**Background**

A builder of CNC turn-mill lathes needs a main spindle unit, complete with its motor, to bolt on the lathe's bed. It turns an 8 inch chuck for bar work and also indexes the work for milling. The maker is a machine-tool spindle builder and needs 400 units a year.

**Goals**

- 80 N m continuous up to 1,500 rpm, then 12.5 kW up to 4,000 rpm; 100 N m for short periods.
- Hold any angle against 150 N m without free play, even with oil on the holding surfaces.
- Carry 4.5 kN of radial cutting force up to 200 mm ahead of the nose face, 3.5 kN axial either way, and 50 kg of chuck and work.
- Nose runout of 0.01 mm at most; balance grade G2.5.
- Bearings run 20,000 h without attention.

**Constraints**

- Nose: ISO 702-1 A2-6. A 60 mm draw tube passes through the spindle.
- Tail: the chuck cylinder's adapter has an 80 mm spigot and six M6 screws on 92 mm.
- Bed: spindle axis 215 mm up; six M14 bolts in two rows 282 mm apart, at 0, 150 and 203 mm along the axis. An alignment block takes two M8 screws, 46 mm apart.
- At most 580 mm long, 410 mm wide and 400 mm above the bed; 175 kg dry.
- Coolant and chips strike the nose. Motor enclosure IP54.
- On the machine: a 400 V inverter (42 A continuous, 52 A short time), water at 22 °C and 3 bar at most, dry air at 5 bar, oil at 60 bar, all in 8 mm lines. Plugs are M40 for power and M12 for signals.
- Each unit is built on the bench by a fitter who can measure and match parts; there is no assembly line. Tooling must pay back at 400 a year.

## Design

**Where the motor goes**

The envelope settles the drive first. The draw tube is 60, so I bore the spindle 67, which leaves 3.5 all round. With a useful wall, that puts the front bearings on a 100 seat and 150 outside, and their housing needs about 220 of the 410 width. A separate motor for 80 N m is about 260 across, so it fits neither beside the spindle nor above it. A belt would also stretch when the spindle indexes. The motor therefore goes on the shaft, between the bearings.

An induction rotor would put its losses into the shaft, so I use permanent magnets. The stator bore is 140, the core 140 long and the air gap 1. The 36 slots hold 12 conductors each: 432 x 42 A round the bore is 41 A/mm, which with a peak field of about 0.8 T and a winding factor of 0.95 gives 41 x 0.8 x 0.95 / √2 = 22 kPa of shear. On that gap and length it makes 92 N m, or 14.5 kW at 1,500 rpm. At 52 A it makes about 114 N m.

Six 0.95 wires carry 42 A at 10 A/mm², so cooling matters. I estimate 1.3 kW of loss. The barrel has only 0.26 m² of skin; at 50 W/m²K under a fan it would run 100 K above the room. Water is on the machine, and 7 l/min takes 1.3 kW with a 2.7 K rise. It passes the front bearings, then eight spiral turns in an aluminium jacket shrunk round the core, then the rear bearing. Epoxy round the coil ends leads their heat into the jacket. Between each pair of jacket O-rings a groove drains downward, so a leak shows before it reaches the winding.

**Bearings and shaft**

The ball pair that takes thrust could sit at either end. At the rear, a shaft 20 K warmer would push the nose out by 0.09; at the front, by 0.03. So the front has a double-row roller bearing, 100 x 150 x 37, with two 25 degree ball bearings back to back behind it. The rear roller bearing, 85 x 130 x 34, lets the shaft grow. All are greased for life: at 4,000 rpm the front ones' mean diameter of 125 gives a speed factor of 500,000, which grease still bears.

With the cut 200 ahead of the nose it acts 298 ahead of the front rollers, whose span to the rear ones is 306. The front reaction is 4.5 x 605 / 306 = 8.9 kN, and chuck and work add about 0.8 kN. The bearing is rated at 151 kN. Bending there is about 17 MPa, so stiffness governs the shaft, not strength.

Both roller bearings sit on 1:12 tapers and are driven up 0.75, which makes them 0.06 tight. A stop spacer, ground to a gauged width, fixes each position.

The rotor is built on its own sleeve. The sleeve has two seats, 95 and 94.5, so both let go after the same travel when oil is pumped in to remove it.

**Holding an angle without play**

The motor can't hold 150 N m, so a brake must. I put a 168 disc on the tail, 4 thick, and a caliper with two 32 pistons. At 60 bar they push 9.65 kN; after springs and seals I count on 8.7 kN. On two faces at radius 71.5, with an oily friction of 0.1, that holds 124 N m, and dry at 0.3 about 370.

A fixed caliper with pistons on one side would bend the disc, so it floats. Ordinary guide pins would then carry the torque through a sliding fit, and even 0.04 of play at radius 91 is 90 arc seconds. Instead, four spring-steel straps, 26 x 0.8, tie jaw and pad carrier to posts on the rear cover. They bend as the pads move and are stiff along their length. At 370 N m and a lever of 68 each carries about 1.4 kN, or 110 MPa across its rivet holes. The guide screws stand free in 10.2 holes. Two 8 mm dowels on a 180 circle lead the brake's load from cover to rear housing. The torque puts 2.1 kN on each and the pads' side force up to 2.6 kN more, at most 93 MPa.

**Keeping the nose dry**

A rubbing lip on a 120 neck would run at 25 m/s at 4,000 rpm. I use a labyrinth with 0.5 gaps, purged with 30 l/min of air, which leaves the gap round the neck at up to 2.6 m/s. A flinger groove and a drain at the bottom deal with thrown fluid.

**What the shop makes**

The headstock is sand cast in GJL-300, from a pattern and cores. Casting asks for draft in the bolt pockets and filleted corners. The rear wall is cast in, so both housing bores, 220 and 160, are jig ground in one set-up and lie in line within 0.015. The 218 stator bore is smaller than the front one, and the stator enters from the front.

The spindle is forged in 20MnCr5, drilled, turned and case hardened. Nose, journals and shoulders are ground in one holding, because that decides the runout. Housings, disc and rotor sleeve are 42CrMo4; covers, labyrinths and the caliper's jaw, body and pad carrier are C45, turned or milled. The bearing spacers are hardened 100Cr6, so their faces stay flat under the nuts. Core sheets are stamped and bonded. That pattern, core boxes and stamping die pay back at 400 a year isn't shown; their quotes must be set against welding and laser cutting before they are ordered. The terminal box is milled from aluminium bar.

I buy bearings, lock nuts, magnets, a 384-tooth magnetic encoder, brake linings, connectors, seals and screws.

**Order of assembly**

1. Plug the casting's drillings. Wind the core, shrink it into the jacket, pot it, slide it in, then pin and screw it from the rear.
2. Build the front bearings on the shaft from the tail, with both the stop spacer and the cap's spigot ground to measure. Add the front housing, then the warm rotor, and balance. Add the rear stop spacer, ground to measure, and the rear bearing's inner ring.
3. Feed the shaft into the stator on a mandrel. Stainless rings, 0.5 proud of the rotor core, keep it off the stator while the magnets pull.
4. Add rear housing, nut, encoder and cover.
5. Grind the disc spacer so that both pads stand 0.5 clear, then fit disc, tail flange and caliper.
6. Fit the terminal box, connect and test.

**Against the brief**

- Torque and power: 92 N m, 14.5 kW and about 114 N m by calculation, with a 4,500 rpm design speed; to be tested, above all at top speed, where the field must be weakened.
- Holding: missed with oil, at 124 N m by calculation. The 150 N m needs a friction of 0.12, which sintered bronze flooded with oil may not reach. Before release, the pads are to be tested with oil on them, and the 32 pistons must give way to larger ones, sized on the lowest friction found but for at least 150 / (2 x 0.0715 x 0.1) = 10.5 kN on each pad. Caliper, straps, dowels and disc keys must be worked out again for the torque that this makes dry, 450 N m or more. The model still has the 32 pistons, and the caliper, straps, dowels and disc keys that go with them. The straps leave no sliding fit between caliper and housing; play at the disc's keys is to be tested.
- Cutting loads: radial met on strength, with 17 MPa in the shaft and 9.7 kN on a bearing rated at 151 kN. Axial isn't shown: the ball pair's preload and static rating must be worked out against 3.5 kN. The front foot bolts see about 5.2 kN each if the cut lifts the nose and pushes toward the tail at once; an M14 of class 8.8 is tightened to over 50 kN. Chatter is to be tested.
- Runout and balance: to be tested. The nose taper is ground true within 0.003, and nose flange and rotor rings take trim screws.
- Bearing life: the front rollers calculate to 39,000 h at full load and 4,000 rpm. The ball pair's life under thrust and the grease life are to be tested.
- IP54 and the nose seal: to be tested.
- Size: met, 524 long, 365 wide and 363 above the bed. Mass: met on an estimate of 155 kg; to be weighed.
- Nose, draw tube, tail and bed: met, with an A2-6 nose, 67 bore, 80 recess and six M6 on 92, the axis at 215, six M14 bolts at 0, 150 and 203 in rows 282 apart, and two M8 46 apart. Supply lines: fittings for 8 mm lines and receptacles for M40 and M12 plugs are drawn, but the water's pressure drop at 7 l/min must be worked out against 3 bar, and the air line needs a throttle on the machine to hold it to 30 l/min.

Some weak spots stay open. At a usual 4 m/s, the G1/8 water fittings pass only about 7 l/min. Oil takes two thirds of the brake's hold. The disc spacer must be replaced and ground again after a bearing change. If the drive drops out at top speed, the magnets alone give up to about 600 V, close to the power connector's 630 V. Rectified, that is about 850 V, so the inverter needs a voltage limiter, which the buyer must confirm before release.

design.py (build123d, millimetres) builds the pieces and their assembly, and ends with product, the parts list, where each made piece names the folder of its shop programs. Its other words: bodies: what moves as one, the first standing still; joins: how the copies of a body hold; joints: a tree, each at 0 in the pose drawn; after: joints that move first; stops: copies that meet at the end of a range; followers: pushed along until they touch; springs: their two ends; cables: drawn only; order: each copy with the way it comes from, and how far; show: about six seconds of the product at work; stands: false if it is held, hung or bolted down; mounted: what a wall, door or bench holds; along: threaded on before the wire is fixed; hosted: borne by the machine named in part_of; part_of: the larger machine; in_place: wound, tied or threaded where it sits; yearly: how many are made in a year; spec: the ratings, loads, sizes and flows of such a product; drives: what moves each axis; tools: tool points with their payload; harnesses: wires and cables with their ends, holds and runs, cut to length; tolerances: datums, sizes and fits that matter, by piece. Part 1 of 4:

FILE: design.py
"""Main spindle unit of a turn-mill lathe: A2-6 nose, 67 bore, built-in 14.5 kW synchronous motor."""

from math import cos, radians, sin, tan

from build123d import *


# A station (_X) is a distance along the axis from the casting's front wall toward the tail.
# Round pieces are built along z, with z = 0 at their first station and x pointing up.
# Angles run from the top toward the operator. A pattern is (circle, count, first angle).
AXIS_HEIGHT = 215
SHRINK = 0.05  # interference of shrink fits, on the diameter
SLIP = 0.04  # play of caps, spacers and sliding fits, on the diameter
SNUG = 0.01  # most play of the registers that line up the bearings and the tail; each is ground to suit its measured bore
EDGE, RING_EDGE, LEAD_IN = 1, 0.4, 3  # chamfers, those of plain rings, and their length where an O-ring passes
CORD, CORD_GROOVE, CORD_SINK = 3, 4, 5  # O-rings: cord, groove width, bore less groove root
PITCH = {4: 0.7, 5: 0.8, 6: 1, 8: 1.25, 10: 1.5, 12: 1.75}
CLEARANCE = {4: 4.5, 5: 5.5, 6: 6.6, 8: 9, 14: 16}
HEAD = {4: 7, 5: 8.5, 6: 10, 8: 13}
THREAD_L = 12  # usual depth of the small blind threads
PORT_D, PORT_PITCH, PORT_DEPTH, PORT_SEAT = 9.73, 0.907, 8.5, 18  # ISO 228 G1/8
FITTING_H, FITTING_THREAD_L = 18, 6
PLUG_D, PLUG_PITCH, PLUG_L, PLUG_DEPTH, PLUG_SUNK = 10, 1, 8, 11, 1  # DIN 906 M10 x 1, tight below the face
GALLERY_D, LEAK_D, WEEP_D = 7, 5, 4
FRONT_CAP_GAP = 0.03  # ground to measure, so that the cap seats with the outer rings clamped
FRONT_CAP_STOCK = 1.5  # on its spigot until then: three outer rings may be 1.0 narrow together, and bore and spacer add 0.12
FITTING_STOCK = 0.45  # on each face of the spacers that are ground to measure
REAR_CAP_GAP = 0.4  # this cap bears on the outer ring alone, even on one that is 0.2 narrow

# Headstock
LENGTH, BARREL_D, BAND_D, BAND_L = 327, 256, 276, 39
BAND_DRAFT, BAND_FILLET = 2, 4  # the band's back
FRONT_SEAT_X, FRONT_SEAT_D = -4, 262
ROOT_FILLET = 2  # sand leaves no sharp inside corner
REAR_SEAT_X, REAR_SEAT_D = 330, 220
FOOT_HALF, FOOT_T, KNEE_Z, SHOULDER_Z = 160, 28, 59, 185
SOLE_HALF, SOLE_RELIEF = 105, 5
POCKET_X, POCKET_HALF, POCKET_R, POCKET_DRAFT = (19, 305), 105, 20, 2
POCKET_FILLET, RUN_OUT = 4, 0.2  # under the barrel, and how far a fillet runs out into its skin
FRONT_PAD_X, FRONT_PAD_HALF, FRONT_PAD_Z = (0, 101), 140, (164, 265)
REAR_PAD_X, REAR_PAD_HALF, REAR_PAD_Z = (250, LENGTH), 136, (SHOULDER_Z, 245)
BOX_PAD_X, BOX_PAD_Z = (238, LENGTH), (164, 272)
PADS = ((FRONT_PAD_X, -FRONT_PAD_HALF, FRONT_PAD_Z), (FRONT_PAD_X, FRONT_PAD_HALF, FRONT_PAD_Z),
        (REAR_PAD_X, -REAR_PAD_HALF, REAR_PAD_Z), (BOX_PAD_X, FRONT_PAD_HALF, BOX_PAD_Z))
PAD_FILLET = 6
WALL_SLOPE = (FOOT_HALF - REAR_PAD_HALF) / (SHOULDER_Z - KNEE_Z)
PAD_HOLES_X, PAD_HOLES_PITCH = 285, (47, 28)
STOP_PAD_W, STOP_PAD_TOP, STOP_PAD_FILLET, STOP_HOLES_PITCH, STOP_HOLES_Z = 100, 72, 3, 46, 14
CELLS_X, CELL_WALL, CELL_FILLET = ((22, 155), (171, 303)), 18, 6  # cored pedestal with a middle rib
BOLTS_X, BOLT_HALF, BOLT_D, BOLT_L = (57, 207, 260), 141, 14, 55
WASHER_T, LOCK_WASHER_T = 2.5, 3
ALIGN_Z, ALIGN_THREAD, ALIGN_L = 15, 8, 16
ALIGN_PROUD = ALIGN_L - (FOOT_HALF - BOLT_HALF - BOLT_D / 2)  # the tip bears on the foot bolt's shank
LIFT_X, LIFT_THREAD = (17, 274.5), 10  # for lifting eyes
INLET_X, OUTLET_X, OUTLET_SINK = -12, 309, 4
FRONT_BORE, JACKET_BORE, CHAMBER_D, REAR_BORE = 220, 218, 190, 160
BORE_STEP_X, REAR_WALL_X = 55, 295
PORT_RELIEF, PORT_RAMP = 0.6, 1.5  # depth and ramps of the grooves that keep passing O-rings off the cross holes' edges
FRONT_GALLERY, REAR_GALLERY = (118, 247), (112, 260)  # y and z
WINDOW_X, WINDOW, WINDOW_FLOOR = 302, (26, 36, 8.5), 85  # way out for the motor leads

# Spindle; the nose is ISO 702-1 A2-6
NOSE_X, NOSE_D, NOSE_T = -91, 165, 16
TAPER_D, TAPER_L, TAPER_ANGLE = 106.375, 14, 7.125
CHUCK_THREAD, CHUCK_HOLES = 12, (133.4, 12, -105)  # the first place holds the drive button
BUTTON_D, BUTTON_PROUD, BUTTON_SUNK, BUTTON_SINK, BUTTON_ROOT_R = 19.05, 5, 5, 6.5, 0.5
TRIM_HOLES, TRIM_THREAD = (152, 12, 0), 6  # for balance screws
FACE_HOLES, FACE_THREAD, FACE_THREAD_L = (92, 12, 0), 5, 8
BORE, MOUTH_D, MOUTH_X = 67, 82, (-97, -90)
NOTCHES, NOTCH_X, NOTCH_TILT, NOTCH_D, NOTCH_DEPTH = 12, -83, 35, 5, 4
NECK_D, NECK_END_X, COLLAR_D = 120, -31.5, 104
ROTOR_SHOULDER_D, ROTOR_SEATS, ROTOR_STEP_X = 97, (95, 94.5), 162  # both seats let go after the same travel
OFFSET_HOLES_X, OFFSET_HOLES_SPREAD, OFFSET_HOLE = -64, 12, (12, 14.5)  # two in the neck, against the drive button's weight
TAIL_SHOULDER_D, TAIL_D, TAIL_X, NUT_PITCH = 82, 78, 419, 2  # the shoulder lies wholly under the root of the nut's thread
TAIL_THREAD, TAIL_PITCH = 76, 1.5  # left-hand, so that the chuck cylinder's drag tightens it in forward running
KEY, KEY_X, KEY_SUNK = (25, 8, 5), 376, 2.5  # DIN 6885-3 A, for encoder wheel and brake disc
KEYWAY_R = 0.5  # the keyways' root radius and the keys' chamfer
NECK_R, RELIEF_R, FLINGER = 2, 1, (1.5, 3)  # root radii, and the flinger groove's depth and width
THREAD_RELIEF, GRINDING_RELIEF = {NUT_PITCH: (1.5, 4), TAIL_PITCH: (1.1, 3)}, (0.3, 2.5)  # depth and width

# Front bearing group; bearings are (bore, outside, width) and greased for life, their tapered bores 1:12
CAP_X, CAP_D, CAP_FLANGE_D, CAP_FLANGE_T, CAP_MOUTH_D = -55, 160, 188, 7, 128
FLANGE_X, FLANGE_D = -20, 260
CAP_SCREWS, FLANGE_SCREWS, JACK_HOLES, JACK_THREAD = (176, 4, 63), (235, 6, 30), (238, 2, 120), 8
COOLANT_DRAIN, DRAIN_THREAD = (202, 1, 180), 6  # the screw under the cap
DRAIN_RING = (6.2, 10, 1)  # DIN 7603 A
CAP_SEAL, CAP_SEAL_GROOVE = (155, 2), (160.4, 1.5)  # O-ring under the cap: bore and cord; its room's outside and height
HEAD_SINK = 9  # depth of the M8 screws' counterbores
FRONT_ROLLER, THRUST, REAR_ROLLER = (100, 150, 37), (100, 150, 24), (85, 130, 34)
FRONT_ROLLERS, REAR_ROLLERS, BALL_D, BALLS = (10, 32), (9, 30), 14.5, 23  # diameter and count a row
DRIVE_UP = 0.75  # of the inner rings on their tapers: 0.06 tight, which takes out the rollers' 0.045 of clearance
TAPER_SPARE = 1.5  # the tapers run on this far ahead of the rings, and stop as far short of their small ends
FRONT_NUT, REAR_NUT = (100, 130, 22), (85, 110, 18)
FRONT_STOP_X, FRONT_ROLLER_X, SPACER_L, SHIELD_L = -19, -11, 4, 7
SPACER_X = FRONT_ROLLER_X + FRONT_ROLLER[2]
THRUST_X = SPACER_X + SPACER_L + THRUST[2]  # where the pair's backs meet
SHIELD_X = THRUST_X + THRUST[2]
FRONT_NUT_X = SHIELD_X + SHIELD_L
INNER_LAND_D, OUTER_LAND_D = 116, 140  # abutments of the front rings
CAVITY_X, CAVITY_W, CAVITY_D, FEED_CIRCLE = 22, 20, 184, 200
DRAIN_DRILLING = (DRAIN_THREAD - PITCH[DRAIN_THREAD], CAVITY_X - CAVITY_W / 2 - FLANGE_X + 1)  # diameter and depth
FRONT_SEALS_X, SPIGOT_END_X, SLEEVE_D = (5, 41), 50, 176
LABYRINTH_D, RIB_BORE, RIB_L, SEAL_GAP = 137, 128, 3, 0.5
AIR_X, AIR_ANGLE, AIR_D, AIR_RING = -40.5, -115, 2.5, (126, 3)  # the ring's diameter and width
DRAIN_X, DRAIN_D, DRAIN_W = -49, 4.5, 5
FINS, FIN_GROOVE = (4, 8.5), (2, 2)  # the front labyrinth's grooves: places, depth and width
CAP_WALL_X, CAP_ROOM_D, CAP_RIB_D = NECK_END_X - SEAL_GAP, LABYRINTH_D + 2 * SEAL_GAP, RIB_BORE - 2 * SEAL_GAP

# Motor
CORE_X, CORE_L, END_TURN_L, END_TURN_D = 118, 140, 25, (153, 186)
CORE_END_X = CORE_X + CORE_L
STATOR_D, STATOR_BORE, SLOTS = 200, 140, 36
STATOR_KEY, STATOR_KEY_ANGLE, KEY_PLAY = (40, 4, 4), 45, 0.2  # DIN 6885 A, behind a tooth; holds the core when a hot jacket lets go
JACKET_KEYWAY_R = (STATOR_D + STATOR_KEY[2]) / 2 + KEY_PLAY
CONDUCTORS, AMPS = 12, 42  # in a slot; few enough for full power at top speed on 400 V, with the field weakened
SLOT_MOUTH, WEDGE_R, WEDGE_T, WEDGE_W, SLOT_R, SLOT_FILLET = 2.5, 71, 1.5, 6, 89, 2
LINER_T, LINER_OUT = 0.25, 3
LINER_L = CORE_L + 2 * LINER_OUT  # liners, closers, separators and wedges stand out of both core faces
CLOSER_R, SEPARATOR_R = WEDGE_R + WEDGE_T, 81.5  # backs of the two troughs that shut a slot's liner and part its layers
LAP, CREASE_R = 3.5, 0.75  # their legs lie this far inside the liner; outside radius of their creases
PHASE_PAPER, PHASE_PAPER_R = (48, 21), 78  # leans as the coil ends do, on a tangent to this radius
PHASE_PAPER_ANGLES = [360 * k / SLOTS for k in range(SLOTS) if k % 3 != 1]  # the coil groups have two coils and one in turn
JACKET_X, JACKET_END_X, JACKET_LIP_D = 57, 289, 192
JACKET_SWELL = 0.08  # the core widens the jacket by this much as it is shrunk in
JACKET_D = JACKET_BORE - SLIP - JACKET_SWELL
JACKET_SEALS_X, LEAKS_X = (62, 77, 264.5, 284), (69.5, LIFT_X[1])
SPIRAL_X, SPIRAL_LEAD, SPIRAL_TURNS, SPIRAL_W, SPIRAL_ROOT = 90, 20, 8, 13, 210
SPIRAL_END_X = SPIRAL_X + SPIRAL_TURNS * SPIRAL_LEAD
HEADER_ROOT, HEADER_W, LEAK_ROOT, LEAK_W = 209, 15, 215, 3
JACKET_SCREWS, JACKET_PIN = (203, 6, 15), (203, 1, 165)
PIN_D, PIN_L, PIN_SEAT_D, PIN_DEPTH = 5, 50, 4.99, 11
ROTOR_D, ROTOR_BORE, POLES, RING_T, ROTOR_END_X = 138, 110, 8, 8, 276
RING_BORE = ROTOR_BORE - SHRINK  # twice as tight as the core, as stainless grows more when warm
RING_D = ROTOR_D + 1  # the non-magnetic rings stand proud, and keep the core off the stator on its way in
ROTOR_X = CORE_X - RING_T
MAGNET, MAGNET_R, MAGNET_PLAY = (5, 38, 35), 58.5, 0.35
MAGNET_ROWS = CORE_L // MAGNET[2]
MAGNETS = POLES * MAGNET_ROWS
RING_HOLES, RING_THREAD, SLEEVE_COLLAR_X, SLEEVE_COLLAR_D = (124, 12, 0), 5, CORE_END_X + RING_T, 117
RELEASE_PORT, RELEASE_X, RELEASE_GROOVE, RELEASE_D, RELEASE_THREAD_L = (104, 1, 0), 244, (105, 4), 3, 6.5
OIL_CHAMBER = ((ROTOR_SEATS[0], ROTOR_STEP_X - 5), (ROTOR_SEATS[0] + 1, ROTOR_STEP_X - 4), (ROTOR_SEATS[0] + 1, RELEASE_X))
SLEEVE_MOUTH_D, SLEEVE_SEAT_X = ROTOR_SEATS[0] + 0.6, 125
SLEEVE_SEAL, SLEEVE_SEAL_X, SLEEVE_SEAL_GROOVE = (ROTOR_SEATS[0], 2), 115, (98.2, 2.8)  # holds the release oil until the seats are free
TRIM_SCREWS = (RING_HOLES[0], 3, 0)  # set as the balancing machine asks
THERMISTOR_R, THERMISTOR_D, THERMISTOR_L = 88, 3, 12
THERMISTOR_ANGLES, PROBE_ANGLE = (-112, -142, -172), -127  # three slots apart, one on each phase; and the Pt1000
LEADS, LEADS_PITCH, LEADS_SLOT = (178, 1, -90), 6, (20, 8)
POTTING_BORE, POTTING_L = 2 * WEDGE_R, END_TURN_L + 2
SENSORS_X = CORE_END_X + POTTING_L + 0.5  # their sleeves end just outside the resin

# Rear bearing group and encoder
REAR_D, REAR_END_X = 198, 377
REAR_STOP_X, REAR_CAP_X, REAR_ROLLER_X, REAR_NUT_X = 284, 287, 297, 340
REAR_RING_X = REAR_ROLLER_X + REAR_ROLLER[2]
REAR_STOP_BORE, REAR_LAND_D, REAR_OUTER_LAND_D = 88.5, 100, 119  # the stop spacer's bore passes over the taper's crest
REAR_GROOVE_X, REAR_GROOVE_W, REAR_GROOVE_D, REAR_SEALS_X = 311, 12, 152, (300.5, 322)
COVER_X, COVER_BORE, COVER_T, PILOT_L = 346, 162, 6, 2
REAR_SCREWS, REAR_CAP_SCREWS, COVER_SCREWS = (179, 8, 22.5), (142, 6, 0), (183, 6, 0)
COVER_DOWELS, DOWEL_D, DOWEL_L, DOWEL_X = (180, 2, 45), 8, 40, 334  # lead the brake's torque into the rear housing
DOWEL_OVER, DOWEL_THREAD = 0.01, (5, 8)  # ISO 8735: m6, and the thread that it is drawn by
REAR_CAP_JACKS, REAR_JACK_THREAD = (REAR_CAP_SCREWS[0], 2, 90), 5  # to lift the cap off
WEEP_X, WEEP_ANGLE = 364, 172  # drains the encoder's room, beside the lowest cover screw
DRIP_D, DRIP_W, REAR_FINS, REAR_FIN_GROOVE = 105, 2, (3.5, 6.5), (1.5, 1.5)
SMALL_SINK = 5.5  # counterbores of the M5 screws
STRETCH_L = 4  # the bearing cap's screws run free this far into the housing, to keep their preload
WHEEL_X, WHEEL_D, WHEEL_T, READ_GAP = 360, 115.8, 9, 0.2
READER_X, READER, READER_SCREWS, READER_SINK = 357, (18, 32, 13), ((69, -11), (69, 11)), 4.5
READER_R, READER_ANGLE = WHEEL_D / 2 + READ_GAP + READER[0] / 2, 70
CLIP_ANGLE, CLIP_R, CLIP_BORE, CLIP_T, CLIP_REACH = READER_ANGLE - 32, 75, 3, 1.2, 9.5
CLIP_SCREW = tuple(round((CLIP_R - CLIP_REACH) * way(radians(CLIP_ANGLE)), 3) for way in (cos, sin))
READER_THREAD_L = 9
SOCKET_X, SOCKET_ANGLE, SOCKET_SEAT_R, SOCKET_SEAT_D = 358.5, READER_ANGLE - 90, 98, 22  # its plug passes over the terminal box
SOCKET_THREAD, SOCKET_PITCH, SOCKET_TAIL, SOCKET_CUP = 16, 1.5, 15, 4
SOCKET_FACE, SOCKET_MATE, SOCKET_DEPTH, SOCKET_CORE = 4, 12, 9, 8  # IEC 61076-2-101, M12 x 1
SOCKET_CONTACTS = {4: (5, 4, 45), 8: (5.5, 7, 180 / 7)}  # counted from the keyway; the eighth is in the middle

# Brake disc and the flange for the chuck cylinder
DISC_SPACER_X, DISC_SPACER_L = WHEEL_X + WHEEL_T, 3  # ground to measure once the bearings are set, to centre the disc between the open pads
HUB_X, DISC_X, DISC_D, DISC_T, DISC_ROOT_R = DISC_SPACER_X + DISC_SPACER_L, 387, 168, 4, 2
KEYWAY_SPAN = TAIL_D + 2 * (KEY[2] - KEY_SUNK + KEY_PLAY)
TAIL_FLANGE_X, TAIL_FLANGE_D, REGISTER_END_X = DISC_X + DISC_T, 104, 401
CYLINDER_RECESS_D, CYLINDER_RECESS_X, CYLINDER_HOLES, CYLINDER_THREAD_L = 80, TAIL_X - 4, (92, 6, 0), 11
RUN_OUT_W = 1  # of the grooves that the grinding wheel runs into, behind register and recess
FLANGE_RUN_OUTS = ((TAIL_D, REGISTER_END_X - RUN_OUT_W / 2), (CYLINDER_RECESS_D, CYLINDER_RECESS_X + RUN_OUT_W / 2))
TAIL_LOCKS, TAIL_LOCK_X, LOCK_THREAD, LOCK_L = (30, 150, 270), 407, 6, 8

# C-axis brake: a two-piston caliper that floats on two shoulder screws, so that it pinches the disc without bending it.
# Four spring-steel straps take the torque without play. Its pieces are drawn about the spindle's axis, with x pointing outward
CALIPER_ANGLE, OIL_BAR = -120, 60
BRAKE_FORCE = 8700  # newtons on each pad, after springs and seals: 4.6 N/mm2; holds 370 N m dry and 185 oily
PAD_R, PAD_W, PAD_ARC, PAD_T, PAD_SUNK, PAD_PLAY = 71.5, 24, 48, 3, 1.5, 0.1  # the pockets' walls take the drag
STROKE = 0.5  # of each pad, as the disc spacer sets it; outlasts the caliper's tolerances and the warm shaft's growth
JAW_T = DISC_X - STROKE - PAD_T + PAD_SUNK - REAR_END_X
CARRIER_X, CARRIER_T = DISC_X + DISC_T + STROKE + PAD_T - PAD_SUNK, 4.5
CALIPER_X, CALIPER_END_X, CALIPER_HEAD_SINK = 399, 417, 10.5
CALIPER_INNER, CALIPER_R, CALIPER_HALF, CALIPER_FILLET, CALIPER_THROAT_D = 49.5, 110, 41, 5, TAIL_FLANGE_D + 3
BRIDGE_R, BRIDGE_ROOT_R, EAR_INNER, EAR_HALF = DISC_D / 2 + 3, 1, 60, 79
STRAP_LUG = (38, 44)  # the corner of jaw and pad carrier that reaches under a strap
CARRIER_OUTLINE = (STRAP_LUG, (EAR_INNER, EAR_HALF), (BRIDGE_R - 1, EAR_HALF))  # each outline is one half
JAW_OUTLINE = (*CARRIER_OUTLINE[:2], (94, EAR_HALF), (CALIPER_R, CALIPER_HALF))
BODY_OUTLINE = ((CALIPER_INNER, CALIPER_HALF), JAW_OUTLINE[-1])
CALIPER_SCREWS, CALIPER_THREAD_L = [(96, v) for v in (-31, 0, 31)], 14
PISTON_R = 70.5  # pistons and return springs stand in one line, so that the pad carrier isn't cocked
PISTONS, LINKS, SPRINGS, GUIDES = ([(u, -v), (u, v)] for u, v in ((PISTON_R, 18.5), (PISTON_R, 8), (PISTON_R, 67.5), (75.5, 51)))
PISTON_BORE, PISTON_X, PISTON_END_X = 32, CARRIER_X + CARRIER_T, 412
PISTON_SEAL_X = 407  # 5 of close bore lie ahead of the groove; the stroke and both linings, worn flush, take 4
PISTON_STOP_D, PISTON_STOP_L, PISTON_LEAD_IN = 14, 1, 0.6
OIL_PORT, OIL_WAY_X, OIL_D = (-15.5, 408), 410.5, 2.5  # the port's place across the caliper, and its station
LINK_D, LINK_W = 25, 2  # undercuts at their floors join the two cylinders
BLEED_R, BLEED_X = 60, OIL_WAY_X  # meets the upper cylinder at its highest place
BLEED_THREAD, BLEED_THREAD_L, BLEED_D, BLEED_SEAT, BLEED_DEPTH = 5, 5, 2, 8, 13  # the seat is the small hole's rim
GUIDE_D, GUIDE_L, GUIDE_SUNK, GUIDE_THREAD, GUIDE_THREAD_L, GUIDE_HEAD = 10, 40, 11, 8, 13, (16, 7)  # ISO 7379
GUIDE_HEAD_X, GUIDE_DEPTH = REAR_END_X - GUIDE_SUNK + GUIDE_L, GUIDE_SUNK + GUIDE_THREAD_L + 2
GUIDE_HOLE = 10.2  # wider than the straps stretch, so that no torque reaches the screws
SPRING_X, SPRING_END_X, SPRING_POCKET_D = REAR_END_X + 1.5, PISTON_X - 1.5, 20.5
# Springs are (outside, wire, active coils, free length, fitted length)
RETURN_SPRING = (20, 2.8, 2.5, 22, SPRING_END_X - SPRING_X)  # two part the pads against 2.8 bar, and follow 1 of wear on each
FLOAT_SPRING = (14, 1.2, 2.5, 17, GUIDE_HEAD_X - PISTON_X)  # two lay the open caliper back on the cover

# Torque straps, riveted to the backs of jaw and pad carrier and clamped on an anchor post at each side; they bend as the pads move.
# Strap, clamp and post are drawn about the post's middle, with the strap running along -y
ANCHOR_R, ANCHOR_ANGLE, ANCHOR_LEAN = 91, 82, 42  # the post's place beside the caliper's middle, and the strap's lean from the tangent there
STRAP_W, STRAP_T, STRAP_REACH, STRAP_END_R = 26, 0.8, 58, 6.5  # the reach is to the rivets; 1.44 kN in each strap at 370 N m
CLAMP_T, ANCHOR_FLAT, ANCHOR_FILLET = 3, 7.5, 2  # the flat keeps the anchor inside the cover's rim
ANCHOR_THREAD, ANCHOR_THREAD_L, ANCHOR_PITCH, POST_HOLE = 8, 13, 14, 8.5
POST_X = REAR_END_X + CLAMP_T + STRAP_T
POST_L, POST_SLOT_R, POST_SLOT_W = PISTON_X - POST_X, DISC_D / 2 + 1.5, 8  # the disc's rim runs through the slot
STRAP_ROOM, STRAP_PLAY = (32, 50, 8.5), 2  # recess in the jaw's back, and its play at the strap's end
RIVET_D, RIVET_HEAD, RIVET_SET = 5.1, (9.5, 1), (7, 1.4)  # DIN 7338 A 5 x 6 as it is set, swollen into its holes
RIVET_WEB, RIVET_SINK_D = 2.5, 9  # the set heads lie in counterbores, away from the disc

# Terminal box, built on its floor's underside over the window
BOX, BOX_MIDDLE, BOX_WALL, BOX_END_WALL, BOX_FLOOR = (160, 90, 53), (-22, 5), 11, 9, 6
BOX_R, BOX_ROOM = 5, (BOX[0] - 2 * BOX_END_WALL, BOX[1] - 2 * BOX_WALL, 8.5)
BOX_SCREWS = [(u, v) for u in (-45, 13) for v in (-23, 23)]
LID_SCREWS, LID_T = [(BOX_MIDDLE[0] + u, BOX_MIDDLE[1] + v) for u in (-75, -25, 25, 75) for v in (-40, 40)], 4
GASKET_T, GASKET_W, GASKET_SINK = 2, 2.5, 1.6  # squeezed by a fifth, with box and lid seated metal to metal
FLOOR_SEAL, FLOOR_SEAL_OFFSET, FLOOR_GROOVE_W = (78, 61, 7), -17.5, 4  # the groove's middle line, round window and screws
GROMMET_T, GROMMET_SINK, GROMMET_RIM, GROMMET_PLAY = 3, 2.5, 2, 0.5  # squeezed between box and casting
GROMMET_HOLES = ((2, 0, 12.5), (-3, 13, 2.5))  # place and diameter; they grip the motor's leads and the sensors'
EARTH_AT, EARTH_WASHER_T = (-30, -20), 1.2
LUG_W, LUG_T, LUG_TUBE, LUG_REACH = 12, 2, (7.5, 5.5, 14), 24  # for 16 mm2: the tube's outside, bore and length, and its end from the stud
BOARD_AT, BOARD, BOARD_FOOT, BARRIER = (-78, BOX_MIDDLE[1]), (16, 62, 20), (12, 5), (2, 14)  # the foot's reach and height, a barrier's thickness and height
STUD_D, STUD_L, STUD_PITCH = 6, 14, 20
STUD_WASHER, STUD_NUT = (6.4, 14, 1.5), (10, 5.2)  # the conical washer is drawn pressed flat
STUDS, BOARD_SCREWS = [(0, k * STUD_PITCH) for k in (-1, 0, 1)], [(14, side * STUD_PITCH / 2) for side in (-1, 1)]
RECEPTACLE_Z, RECEPTACLE_BORE, RECEPTACLE_TAIL, RECEPTACLE_T = 29, 30, 12, 4
RECEPTACLE_SCREWS = [(u, v) for u in (-17, 17) for v in (-17, 17)]
RECEPTACLE_PINS = (18, 4, 0)  # U, V, W and earth

UP, DOWN = (Align.CENTER, Align.CENTER, Align.MIN), (Align.CENTER, Align.CENTER, Align.MAX)
SOLE = Pos(0, 0, BOLT_L - FOOT_T - WASHER_T - LOCK_WASHER_T)  # the foot bolts stand out this far, into the bed
BORE_AXIS = Plane((0, 0, AXIS_HEIGHT), x_dir=(0, 0, 1), z_dir=(1, 0, 0)).location
AXIS = SOLE * BORE_AXIS
BOX_PAD = Plane((WINDOW_X, FRONT_PAD_HALF, AXIS_HEIGHT), x_dir=(1, 0, 0), z_dir=(0, 1, 0)).location
BOX_BASE = SOLE * BOX_PAD
RECEPTACLE_SEAT = Pos(*BOX_MIDDLE) * Pos(BOX[0] / 2, 0, RECEPTACLE_Z) * Rot(0, 90, 0)
SENSOR_SEAT = Pos(*BOX_MIDDLE) * Pos(53, BOX[1] / 2, 19) * Rot(-90, 0, 0)
BOARD_SEAT, EARTH_SEAT = Pos(*BOARD_AT, BOX_FLOOR), Pos(*EARTH_AT, BOX_FLOOR)
LUG_MOUTH = Pos(LUG_REACH, 0, 4) * Rot(0, 90, 0)
ANCHOR = Rot(0, 0, ANCHOR_ANGLE) * Pos(ANCHOR_R, 0) * Rot(0, 0, -ANCHOR_LEAN)


def section(zero, *corners):
    """Half section of a round piece, from corners given as (diameter, station)."""
    with BuildSketch(Plane.XZ) as sketch:
        Polygon(*[(d / 2, x - zero) for d, x in corners], align=None)
    return sketch.sketch


def band(inner, outer, z, width):
    """Half section of a groove or ring that is centred on z."""
    return section(-z, (inner, -width / 2), (outer, -width / 2), (outer, width / 2), (inner, width / 2))


def relief(d, z, depth, width):
    """Half section of a groove with round corners in the diameter d, centred on z."""
    with BuildSketch(Plane.XZ) as groove, Locations((d / 2 - depth, z)):
        RectangleRounded(depth + 3 * RELIEF_R, width, RELIEF_R, align=(Align.MIN, Align.CENTER))
    return groove.sketch


def undercut(d, z, way):
    """Half section of the grinding relief in a seat of diameter d, which runs from its shoulder at z that way."""
    depth, width = GRINDING_RELIEF
    return band(d - 2 * depth, d + 2 * depth, z + way * width / 2, width)


def seal_groove(bore, z):
    return band(bore - CORD_SINK, bore, z, CORD_GROOVE)


def port_relief(bore, x, hole, stock=0):
    """Corners of the ramped groove in which a cross hole meets a bore; its ramps run on through the stock."""
    flat, root = (hole + 1) / 2, bore + 2 * PORT_RELIEF
    reach, mouth = flat + PORT_RAMP * (1 + stock / PORT_RELIEF), bore - 2 * stock
    return (mouth, x - reach), (root, x - flat), (root, x + flat), (mouth, x + reach)


def drilled(d, depth):
    """A blind hole below z = 0, with the drill's point."""
    with BuildPart() as hole:
        revolve(section(0, (0, 0), (d, 0), (d, -depth), (0, -depth - 0.3 * d)), Axis.Z)
    return hole.part


def tapped(d, depth, pitch=None):
    """A blind thread below z = 0; the core hole runs three pitches further."""
    pitch = pitch or PITCH[d]
    with BuildPart() as hole:
        add(drilled(round(d - pitch, 1), depth + 3 * pitch))
        Cylinder(d / 2, depth, align=DOWN)
    return hole.part


def sunk(d, sink, depth):
    """Counterbore and clearance hole for a cap screw, below z = 0."""
    with BuildPart() as hole:
        Cylinder((HEAD[d] + 1) / 2, sink, align=DOWN)
        Cylinder(CLEARANCE[d] / 2, depth, align=DOWN)
    return hole.part


def rearward(pattern, z):
    """Places on a face that looks toward the tail."""
    circle, count, first = pattern
    return [Rot(0, 0, first + 360 * k / count) * Pos(circle / 2, 0, z) for k in range(count)]


def forward(pattern, z):
    """Places on a face that looks toward the nose."""
    return [place * Rot(180, 0, 0) for place in rearward(pattern, z)]


def radial(angle, radius, z):
    """A place on a round face, looking outward."""
    return Rot(0, 0, angle) * Pos(radius, 0, z) * Rot(0, 90, 0)


def flank(x, y, z):
    """A place on either side of the headstock, looking outward."""
    return Pos(x, y, z) * Rot(90 if y < 0 else -90, 0, 0)


def at(x, angle=0, radius=0):
    """A place in the unit, by station, angle and distance from the axis."""
    return AXIS * Rot(0, 0, angle) * Pos(radius, 0, x)


def on_caliper(x, spots):
    """Places in the unit, by station and by spots of the caliper's outline."""
    return [at(x, CALIPER_ANGLE) * Pos(*spot) for spot in spots]


def on_anchors(x, thick):
    """Places of a flat piece on both anchors; on the second it lies turned over."""
    return [at(x, CALIPER_ANGLE) * ANCHOR, at(x + thick, CALIPER_ANGLE) * Rot(180, 0, 0) * ANCHOR]


def on_studs(height):
    """Places on the terminal board's studs, at a height over their collars."""
    return [BOX_BASE * BOARD_SEAT * Pos(*spot, BOARD[2] + height) for spot in STUDS]


def pedestal_outline():
    with BuildSketch(Plane.YZ) as outline:
        Polygon((0, SOLE_RELIEF), (SOLE_HALF - SOLE_RELIEF, SOLE_RELIEF), (SOLE_HALF, 0), (FOOT_HALF, 0),
                (FOOT_HALF, KNEE_Z), (REAR_PAD_HALF, SHOULDER_Z), (0, SHOULDER_Z), align=None)
        mirror(about=Plane.YZ)
    return outline.sketch


def bolt_pocket(side, bottom=FOOT_T):
    """The hollow over the foot on one side; its back leans like the end walls."""
    lean = (FOOT_HALF - POCKET_HALF) * tan(radians(POCKET_DRAFT))
    front, rear = POCKET_X
    back, mouth = side * (POCKET_HALF + (FOOT_T - bottom) * WALL_SLOPE), side * (2 * FOOT_HALF - POCKET_HALF)
    with BuildPart() as pocket:
        with BuildSketch(Plane.XY.offset(bottom)) as floor:
            Polygon((front + lean, back), (rear - lean, back), (rear + lean, mouth), (front - lean, mouth), align=None)
            fillet(floor.vertices(), POCKET_R)
        extrude(amount=SHOULDER_Z, dir=Vector(0, -side * WALL_SLOPE, 1).normalized())
        with Locations(BORE_AXIS):
            Cylinder(BARREL_D / 2 - RUN_OUT, LENGTH, align=UP, mode=Mode.SUBTRACT)
        roof = pocket.faces().filter_by(GeomType.CYLINDER).sort_by(SortBy.AREA)[-1]
        fillet([edge for edge in roof.edges() if edge.center().Z < SHOULDER_Z], POCKET_FILLET)
    return pocket.part


def pedestal_cell(front, rear, bottom=0):
    """A cored hollow of the pedestal, open to the bed."""
    with BuildPart() as cell:
        for z in (bottom, SHOULDER_Z):
            with BuildSketch(Plane(((front + rear) / 2, 0, z))):
                RectangleRounded(rear - front, 2 * (POCKET_HALF - CELL_WALL - (z - FOOT_T) * WALL_SLOPE), 12)
        loft(ruled=True)
        with Locations(BORE_AXIS):
            Cylinder(BARREL_D / 2 + 1, LENGTH, align=UP, mode=Mode.SUBTRACT)
        fillet(cell.faces().filter_by(GeomType.CYLINDER).sort_by(SortBy.AREA)[-1].edges(), CELL_FILLET)
    return cell.part


def pedestal():
    """Foot, end walls and the stand under the barrel."""
    with BuildPart() as stand:
        extrude(pedestal_outline(), LENGTH)
        add([bolt_pocket(side) for side in (-1, 1)], mode=Mode.SUBTRACT)
    return stand.part


def front_band():
    """The barrel's thick end round the front bearings, and the flange's seat."""
    root, end = BAND_L + BAND_DRAFT, BAND_L + 3 * BAND_FILLET
    skin = BARREL_D / 2 - RUN_OUT
    with BuildPart() as ring:
        with BuildSketch(Plane.XZ) as outline:
            Polygon((0, FRONT_SEAT_X), (FRONT_SEAT_D / 2, FRONT_SEAT_X), (FRONT_SEAT_D / 2, 0), (BAND_D / 2, 0), (BAND_D / 2, BAND_L),
                    (skin, root), (skin, end), (0, end), align=None)
            fillet(outline.vertices().group_by(Axis.Y)[-2], BAND_FILLET)
            fillet(outline.vertices().group_by(Axis.Y)[1].sort_by(Axis.X)[0], ROOT_FILLET)
        revolve(axis=Axis.Z)
    return ring.part


def stop_pad_outline():
    """The pad that the bed's alignment block bears on."""
    with BuildSketch(Plane.YZ) as outline:
        with Locations((0, SOLE_RELIEF)):
            Rectangle(STOP_PAD_W, STOP_PAD_TOP - SOLE_RELIEF, align=(Align.CENTER, Align.MIN))
        fillet(outline.vertices().group_by(Axis.Y)[-1], 10)
    return outline.sketch


def cast_corners(casting):
    """The sharp inside corners between the casting's walls, pads and band."""
    faces = {}
    for face in casting.faces():
        for edge in face.edges():
            faces.setdefault(edge, []).append(face)

    def hollow(edge):
        middle = edge @ 0.5
        one, *others = (face.normal_at(middle) for face in faces[edge])
        return any(one.get_angle(other) > 25 and casting.is_inside(middle + 0.2 * (one - other)) for other in others)

    corners = casting.edges().filter_by_position(Axis.Z, 2 * SOLE_RELIEF, 2 * AXIS_HEIGHT).filter_by(hollow)
    behind_band = corners.filter_by_position(Axis.X, BAND_L, 2 * BAND_L).filter_by_position(Axis.Z, 0, AXIS_HEIGHT)
    return [edge for edge in corners if edge not in behind_band]


def headstock_casting():
    """The headstock's outer form, before any bore or hole."""
    with BuildPart() as casting:
        with Locations(BORE_AXIS * Rot(0, 0, 180)):
            Cylinder(BARREL_D / 2, LENGTH, align=UP)
        for (x0, x1), y, (z0, z1) in PADS:
            with Locations(((x0 + x1) / 2, y / 2, (z0 + z1) / 2)):
                Box(x1 - x0, abs(y), z1 - z0)
        roots = casting.faces().filter_by(GeomType.CYLINDER).edges()
        fillet([e for e in roots if 1 < e.center().X < LENGTH - 1 and abs(e.center().Y) > 1], PAD_FILLET)
        add(pedestal())
        extrude(stop_pad_outline(), FRONT_SEAT_X)
        roots = casting.edges().filter_by_position(Axis.X, -0.1, 0.1).filter_by_position(Axis.Z, SOLE_RELIEF + 1, STOP_PAD_TOP + 1)
        fillet(roots.filter_by_position(Axis.Y, -STOP_PAD_W, STOP_PAD_W), STOP_PAD_FILLET)
        with Locations(BORE_AXIS * Rot(0, 0, 180)):
            add(front_band())
        fillet(cast_corners(casting.solid()), ROOT_FILLET)
        with Locations(BORE_AXIS * Rot(0, 0, 180)):
            Cylinder(REAR_SEAT_D / 2, REAR_SEAT_X, align=UP)
        add([pedestal_cell(*cell) for cell in CELLS_X], mode=Mode.SUBTRACT)
    return casting.part


OUTLET_PORT = BORE_AXIS * radial(0, BARREL_D / 2 - OUTLET_SINK, OUTLET_X)
OUTLET_DEPTH = (BARREL_D - REAR_BORE) / 2
INLET_SEAT_R, AIR_SEAT_R = FLANGE_D / 2 - 0.5, CAP_D / 2 - 0.6
INLET_DRILLING = (GALLERY_D + 1, INLET_SEAT_R - FEED_CIRCLE / 2 + 1)  # diameter and depth
# Plugged coolant drillings of the headstock, as (mouth, depth)
GALLERIES = [
    (Pos(FRONT_SEAT_X, *FRONT_GALLERY) * Rot(0, -90, 0), SPIRAL_X - FRONT_SEAT_X + 3),
    (flank(CAVITY_X, FRONT_PAD_HALF, FRONT_GALLERY[1]), 40),
    (flank(SPIRAL_X, FRONT_PAD_HALF, FRONT_GALLERY[1]), 40),
    (Pos(LENGTH, *REAR_GALLERY) * Rot(0, 90, 0), LENGTH - SPIRAL_END_X + 3),
    (flank(SPIRAL_END_X, FRONT_PAD_HALF, REAR_GALLERY[1]), 46),
    (flank(OUTLET_X, FRONT_PAD_HALF, REAR_GALLERY[1]), 80),
]
BOLTS = [Pos(x, side * BOLT_HALF, FOOT_T) for side in (-1, 1) for x in BOLTS_X]
ALIGNERS = [flank(BOLTS_X[0], side * FOOT_HALF, ALIGN_Z) for side in (-1, 1)]
LIFT_EYES = [BORE_AXIS * radial(0, BAND_D / 2 + 0.5, LIFT_X[0]), BORE_AXIS * radial(0, BARREL_D / 2, LIFT_X[1])]
LEAK_DRAINS = [BORE_AXIS * radial(180, BARREL_D / 2, x) for x in LEAKS_X]  # tell-tales between the jacket's seals
FRONT_DRAIN = BORE_AXIS * radial(180, BARREL_D / 2, SPIGOT_END_X)  # lets seepage and condensate out ahead of the stator
MOTOR_DRAIN = BORE_AXIS * radial(180, BARREL_D / 2, REAR_WALL_X - 2.5)  # and behind it
# Cross holes that O-rings pass on their way in, as (bore, station, hole)
CROSS_HOLES = [(FRONT_BORE, CAVITY_X, GALLERY_D), (FRONT_BORE, SPIGOT_END_X, LEAK_D), (JACKET_BORE, LEAKS_X[0], LEAK_D),
               (JACKET_BORE, SPIRAL_X, GALLERY_D), (JACKET_BORE, SPIRAL_END_X, GALLERY_D), (JACKET_BORE, LEAKS_X[1], LIFT_THREAD),
               (REAR_BORE, OUTLET_X, GALLERY_D)]
# Blind threads of the headstock, as (mouths, size, depth)
HEADSTOCK_THREADS = [
    ([flank(PAD_HOLES_X, -REAR_PAD_HALF, AXIS_HEIGHT) * spot for spot in GridLocations(*PAD_HOLES_PITCH, 2, 2)], 6, 10),
    ([Pos(FRONT_SEAT_X, side * STOP_HOLES_PITCH / 2, STOP_HOLES_Z) * Rot(0, -90, 0) for side in (-1, 1)], 8, 12),
    ([BORE_AXIS * place for place in forward(FLANGE_SCREWS, FRONT_SEAT_X)], 8, 16),
    ([BORE_AXIS * place for place in rearward(REAR_SCREWS, REAR_SEAT_X)], 8, 16),
    (LIFT_EYES[:1], LIFT_THREAD, 17),
]


def make_headstock():
    with BuildPart() as headstock:
        add(headstock_casting())
        bores = section(
            0, (0, FRONT_SEAT_X), (FRONT_BORE + 2 * EDGE, FRONT_SEAT_X), (FRONT_BORE, FRONT_SEAT_X + LEAD_IN), (FRONT_BORE, BORE_STEP_X),
            (JACKET_BORE, BORE_STEP_X + LEAD_IN), (JACKET_BORE, JACKET_END_X), (CHAMBER_D, JACKET_END_X), (CHAMBER_D, REAR_WALL_X),
            (REAR_BORE, REAR_WALL_X), (REAR_BORE, REAR_SEAT_X - LEAD_IN), (REAR_BORE + 2 * EDGE, REAR_SEAT_X), (0, REAR_SEAT_X))
        revolve(BORE_AXIS * bores, Axis.Z.located(BORE_AXIS), mode=Mode.SUBTRACT)
        for cross_hole in CROSS_HOLES:
            revolve(BORE_AXIS * section(0, *port_relief(*cross_hole)), Axis.Z.located(BORE_AXIS), mode=Mode.SUBTRACT)
        with Locations(*BOLTS):
            Cylinder(CLEARANCE[BOLT_D] / 2, FOOT_T, align=DOWN, mode=Mode.SUBTRACT)
        with Locations(*ALIGNERS):
            Cylinder(ALIGN_THREAD / 2, FOOT_HALF - BOLT_HALF, align=DOWN, mode=Mode.SUBTRACT)
        for mouths, d, depth in HEADSTOCK_THREADS:
            with Locations(*mouths):
                add(tapped(d, depth), mode=Mode.SUBTRACT)
        with Locations(BORE_AXIS):
            with Locations(*rearward(JACKET_SCREWS, REAR_SEAT_X)):
                add(sunk(5, SMALL_SINK, REAR_SEAT_X - JACKET_END_X), mode=Mode.SUBTRACT)
            with Locations(*rearward(JACKET_PIN, REAR_SEAT_X)):
                Cylinder(PIN_SEAT_D / 2, PIN_L, align=DOWN, mode=Mode.SUBTRACT)
        with Locations(LIFT_EYES[1]):
            Hole(LIFT_THREAD / 2, BARREL_D - JACKET_BORE)
        with Locations(FRONT_DRAIN, *LEAK_DRAINS):
            Hole(LEAK_D / 2, BARREL_D - JACKET_BORE)
        with Locations(MOTOR_DRAIN):
            Hole(WEEP_D / 2, BARREL_D - JACKET_BORE)
        with Locations(OUTLET_PORT):
            Cylinder(PORT_SEAT / 2, 2 * OUTLET_SINK, align=UP, mode=Mode.SUBTRACT)
            add(tapped(PORT_D, PORT_DEPTH, PORT_PITCH), mode=Mode.SUBTRACT)
            add(drilled(GALLERY_D, OUTLET_DEPTH), mode=Mode.SUBTRACT)
        for mouth, depth in GALLERIES:
            with Locations(mouth):
                add(drilled(GALLERY_D, depth), mode=Mode.SUBTRACT)
                add(tapped(PLUG_D, PLUG_DEPTH, PLUG_PITCH), mode=Mode.SUBTRACT)
        with BuildSketch(Plane(BOX_PAD)):
            RectangleRounded(*WINDOW)
        extrude(amount=WINDOW_FLOOR - FRONT_PAD_HALF, mode=Mode.SUBTRACT)
        with Locations(BOX_PAD), Locations(*BOX_SCREWS, EARTH_AT):
            add(tapped(5, THREAD_L), mode=Mode.SUBTRACT)
    return headstock.part


def big_end(bearing):
    """Large diameter of a bearing's 1:12 bore."""
    return bearing[0] + bearing[2] / 12


def taper_seat(bearing, x):
    """Corners of the seat under an inner ring that is driven up to station x, and of the step down behind it."""
    bore, _, width = bearing
    swell, end = (DRIVE_UP + TAPER_SPARE) / 12, x + width - TAPER_SPARE
    return (big_end(bearing) + swell, x - TAPER_SPARE), (bore + swell, end), (bore, end + EDGE / 2)


TAPER_TIP_D, TAPER_END_D = (TAPER_D - 2 * length * tan(radians(TAPER_ANGLE)) for length in (TAPER_L, TAPER_L - EDGE))  # at the face, and behind its chamfer
FRONT_THREAD_END_X, REAR_THREAD_END_X, TAIL_END_X = FRONT_NUT_X + FRONT_NUT[2], REAR_NUT_X + REAR_NUT[2], CYLINDER_RECESS_X - 1.5
# The spindle's threads as (diameter, pitch, middle of the relief, free end), its ground shoulders as (seat, top, station)
SPINDLE_THREADS = ((FRONT_NUT[0], NUT_PITCH, FRONT_NUT_X - 1, FRONT_THREAD_END_X + 1.5),
                   (REAR_NUT[0], NUT_PITCH, REAR_NUT_X - 1, REAR_THREAD_END_X + 1.5),
                   (TAIL_THREAD, TAIL_PITCH, REGISTER_END_X - 0.5, TAIL_END_X))
SPINDLE_SHOULDERS = ((COLLAR_D - SLIP, NECK_D, NECK_END_X), (ROTOR_SEATS[0] + SHRINK, ROTOR_SHOULDER_D, ROTOR_X),
                     (REAR_STOP_BORE - SLIP, ROTOR_SEATS[1] - EDGE, REAR_STOP_X), (TAIL_D - SNUG, TAIL_SHOULDER_D, WHEEL_X))
# The seats behind these shoulders, as corners (diameter, station)
FRONT_CONE = ((COLLAR_D - SLIP, FRONT_ROLLER_X - 2.5), *taper_seat(FRONT_ROLLER, FRONT_ROLLER_X))
ROTOR_STEPS = ((ROTOR_SEATS[0] + SHRINK, ROTOR_STEP_X), (ROTOR_SEATS[1] + SHRINK, ROTOR_STEP_X + EDGE), (ROTOR_SEATS[1] + SHRINK, REAR_STOP_X - EDGE))
REAR_CONE = ((REAR_STOP_BORE - SLIP, REAR_ROLLER_X - 2.5), *taper_seat(REAR_ROLLER, REAR_ROLLER_X))
HUB_SEAT_END_X = REGISTER_END_X - 3
NOTCH_PLACES = [radial(360 * k / NOTCHES, BORE / 2, NOTCH_X - NOSE_X) * Rot(0, 180 - NOTCH_TILT, 0) for k in range(NOTCHES)]
OFFSET_PLACES = [radial(CHUCK_HOLES[2] + side * OFFSET_HOLES_SPREAD, NECK_D / 2, OFFSET_HOLES_X - NOSE_X) for side in (-1, 1)]
KEY_ANGLES = (0, 180)

def spindle_body():
    """The turned form of the spindle, without grooves and holes."""
    tip, back = NOSE_X - TAPER_L, NOSE_X + NOSE_T
    collar, rotor, rear, hub = ([(top, x), (seat, x)] for seat, top, x in SPINDLE_SHOULDERS)
    with BuildPart() as body:
        revolve(section(
            NOSE_X, (MOUTH_D + EDGE, tip), (TAPER_TIP_D - 2 * EDGE, tip), (TAPER_END_D, tip + EDGE),
            (TAPER_D, NOSE_X), (NOSE_D - EDGE, NOSE_X), (NOSE_D, NOSE_X + EDGE / 2), (NOSE_D, back - EDGE / 2), (NOSE_D - EDGE, back),
            (NECK_D, back), *collar, *FRONT_CONE, (FRONT_NUT[0], FRONT_THREAD_END_X), (ROTOR_SHOULDER_D, FRONT_THREAD_END_X + 1.5),
            *rotor, *ROTOR_STEPS, *rear, *REAR_CONE, (REAR_NUT[0], REAR_THREAD_END_X), (TAIL_SHOULDER_D, REAR_THREAD_END_X + 1.5), *hub,
            (TAIL_D - SNUG, HUB_SEAT_END_X), (TAIL_THREAD, HUB_SEAT_END_X + EDGE), (TAIL_THREAD, TAIL_END_X - EDGE), (TAIL_THREAD - 2 * EDGE, TAIL_END_X),
            (BORE + 2 * EDGE, TAIL_END_X), (BORE, TAIL_END_X - 1.7), (BORE, MOUTH_X[1]), (MOUTH_D, MOUTH_X[0]), (MOUTH_D, tip + EDGE / 2)), Axis.Z)
        roots = body.edges().filter_by(GeomType.CIRCLE).filter_by_position(Axis.Z, NOSE_T - 0.1, NOSE_T + 0.1)
        fillet(roots.sort_by(SortBy.RADIUS)[0], NECK_R)
    return body.part


def make_spindle():
    zero = NOSE_X
    with BuildPart() as spindle:
        add(spindle_body())
        revolve(relief(NECK_D, DRAIN_X - zero, *FLINGER), Axis.Z, mode=Mode.SUBTRACT)
        for d, pitch, x, _ in SPINDLE_THREADS:
            revolve(relief(d, x - zero, *THREAD_RELIEF[pitch]), Axis.Z, mode=Mode.SUBTRACT)
        for d, _, x in SPINDLE_SHOULDERS:
            revolve(relief(d, x + GRINDING_RELIEF[1] / 2 - zero, *GRINDING_RELIEF), Axis.Z, mode=Mode.SUBTRACT)
        button, *chuck_holes = forward(CHUCK_HOLES, 0)
        with Locations(*chuck_holes):
            Cylinder(CHUCK_THREAD / 2, NOSE_T, align=DOWN, mode=Mode.SUBTRACT)
        with Locations(button):
            Cylinder(BUTTON_D / 2, BUTTON_SUNK, align=DOWN, mode=Mode.SUBTRACT)
        with Locations(button, *forward(TRIM_HOLES, 0)):
            Cylinder(TRIM_THREAD / 2, NOSE_T, align=DOWN, mode=Mode.SUBTRACT)
        with Locations(*forward(FACE_HOLES, -TAPER_L)):
            add(tapped(FACE_THREAD, FACE_THREAD_L), mode=Mode.SUBTRACT)
        with Locations(*NOTCH_PLACES), Locations((0, 0, NOTCH_DEPTH)):  # detent notches, drilled at a slant through the mouth
            add(drilled(NOTCH_D, 2 * NOTCH_DEPTH), mode=Mode.SUBTRACT)
        with Locations(*OFFSET_PLACES):
            add(drilled(*OFFSET_HOLE), mode=Mode.SUBTRACT)
        with BuildSketch(*[Plane(radial(angle, TAIL_D / 2 - KEY_SUNK, KEY_X - zero)) for angle in KEY_ANGLES]):
            SlotOverall(*KEY[:2])
        extrude(amount=KEY[2], mode=Mode.SUBTRACT)
        floors = spindle.faces(Select.LAST).filter_by(Axis.X)
        fillet([edge for floor in floors for edge in floor.edges()], KEYWAY_R)
    return spindle.part


def make_drive_button():
    with BuildPart() as button:
        Cylinder((BUTTON_D - SLIP) / 2, BUTTON_PROUD + BUTTON_SUNK, align=DOWN)
        chamfer(button.edges().filter_by(GeomType.CIRCLE), 0.8)
        add(sunk(6, BUTTON_SINK, BUTTON_PROUD + BUTTON_SUNK), mode=Mode.SUBTRACT)
        floor = button.edges().filter_by(GeomType.CIRCLE).filter_by_position(Axis.Z, -BUTTON_SINK - 0.1, -BUTTON_SINK + 0.1)
        fillet(floor.sort_by(SortBy.RADIUS)[-1], BUTTON_ROOT_R)
    return button.part


def make_front_cap():
    zero, seat = CAP_X, FLANGE_X + CAP_FLANGE_T
    back = seat - FRONT_CAP_GAP
    land, spigot = NECK_D + 2 * SEAL_GAP, FRONT_ROLLER[1] - SLIP
    with BuildPart() as cap:
        revolve(section(
            zero, (CAP_MOUTH_D, CAP_X), (CAP_D - 2 * EDGE, CAP_X), (CAP_D, CAP_X + EDGE), (CAP_D, FLANGE_X),
            (CAP_FLANGE_D - EDGE, FLANGE_X), (CAP_FLANGE_D, FLANGE_X + EDGE / 2), (CAP_FLANGE_D, back), (spigot, back),
            (spigot, FRONT_ROLLER_X - EDGE / 2), (spigot - EDGE, FRONT_ROLLER_X), (CAP_ROOM_D, FRONT_ROLLER_X), (CAP_ROOM_D, CAP_WALL_X),
            (land, CAP_WALL_X), (land, DRAIN_X), (CAP_MOUTH_D, DRAIN_X)), Axis.Z)
        revolve(band(NECK_D, CAP_ROOM_D, DRAIN_X - zero, DRAIN_W), Axis.Z, mode=Mode.SUBTRACT)  # collects thrown fluid
        revolve(band(NECK_D, AIR_RING[0], AIR_X - zero, AIR_RING[1]), Axis.Z, mode=Mode.SUBTRACT)  # spreads the purge air
        revolve(band(CAP_RIB_D, CAP_ROOM_D, CAP_WALL_X - RIB_L / 2 - zero, RIB_L), Axis.Z, mode=Mode.SUBTRACT)  # takes the labyrinth's rib
        revolve(band(CAP_SEAL[0], CAP_SEAL_GROOVE[0], seat - zero, 2 * CAP_SEAL_GROOVE[1]), Axis.Z, mode=Mode.SUBTRACT)
        with Locations(*forward(CAP_SCREWS, FLANGE_X - zero)):
            Hole(CLEARANCE[6] / 2, CAP_FLANGE_T)
        with Locations(radial(180, CAP_D / 2, DRAIN_X - zero)):
            Hole(DRAIN_D / 2, (CAP_D - CAP_ROOM_D) / 2 + 1)
        with Locations(radial(AIR_ANGLE, AIR_SEAT_R, AIR_X - zero)):
            Cylinder(PORT_SEAT / 2, 2, align=UP, mode=Mode.SUBTRACT)
            add(tapped(PORT_D, PORT_DEPTH, PORT_PITCH), mode=Mode.SUBTRACT)
            Hole(AIR_D / 2, AIR_SEAT_R - NECK_D / 2)
    return cap.part
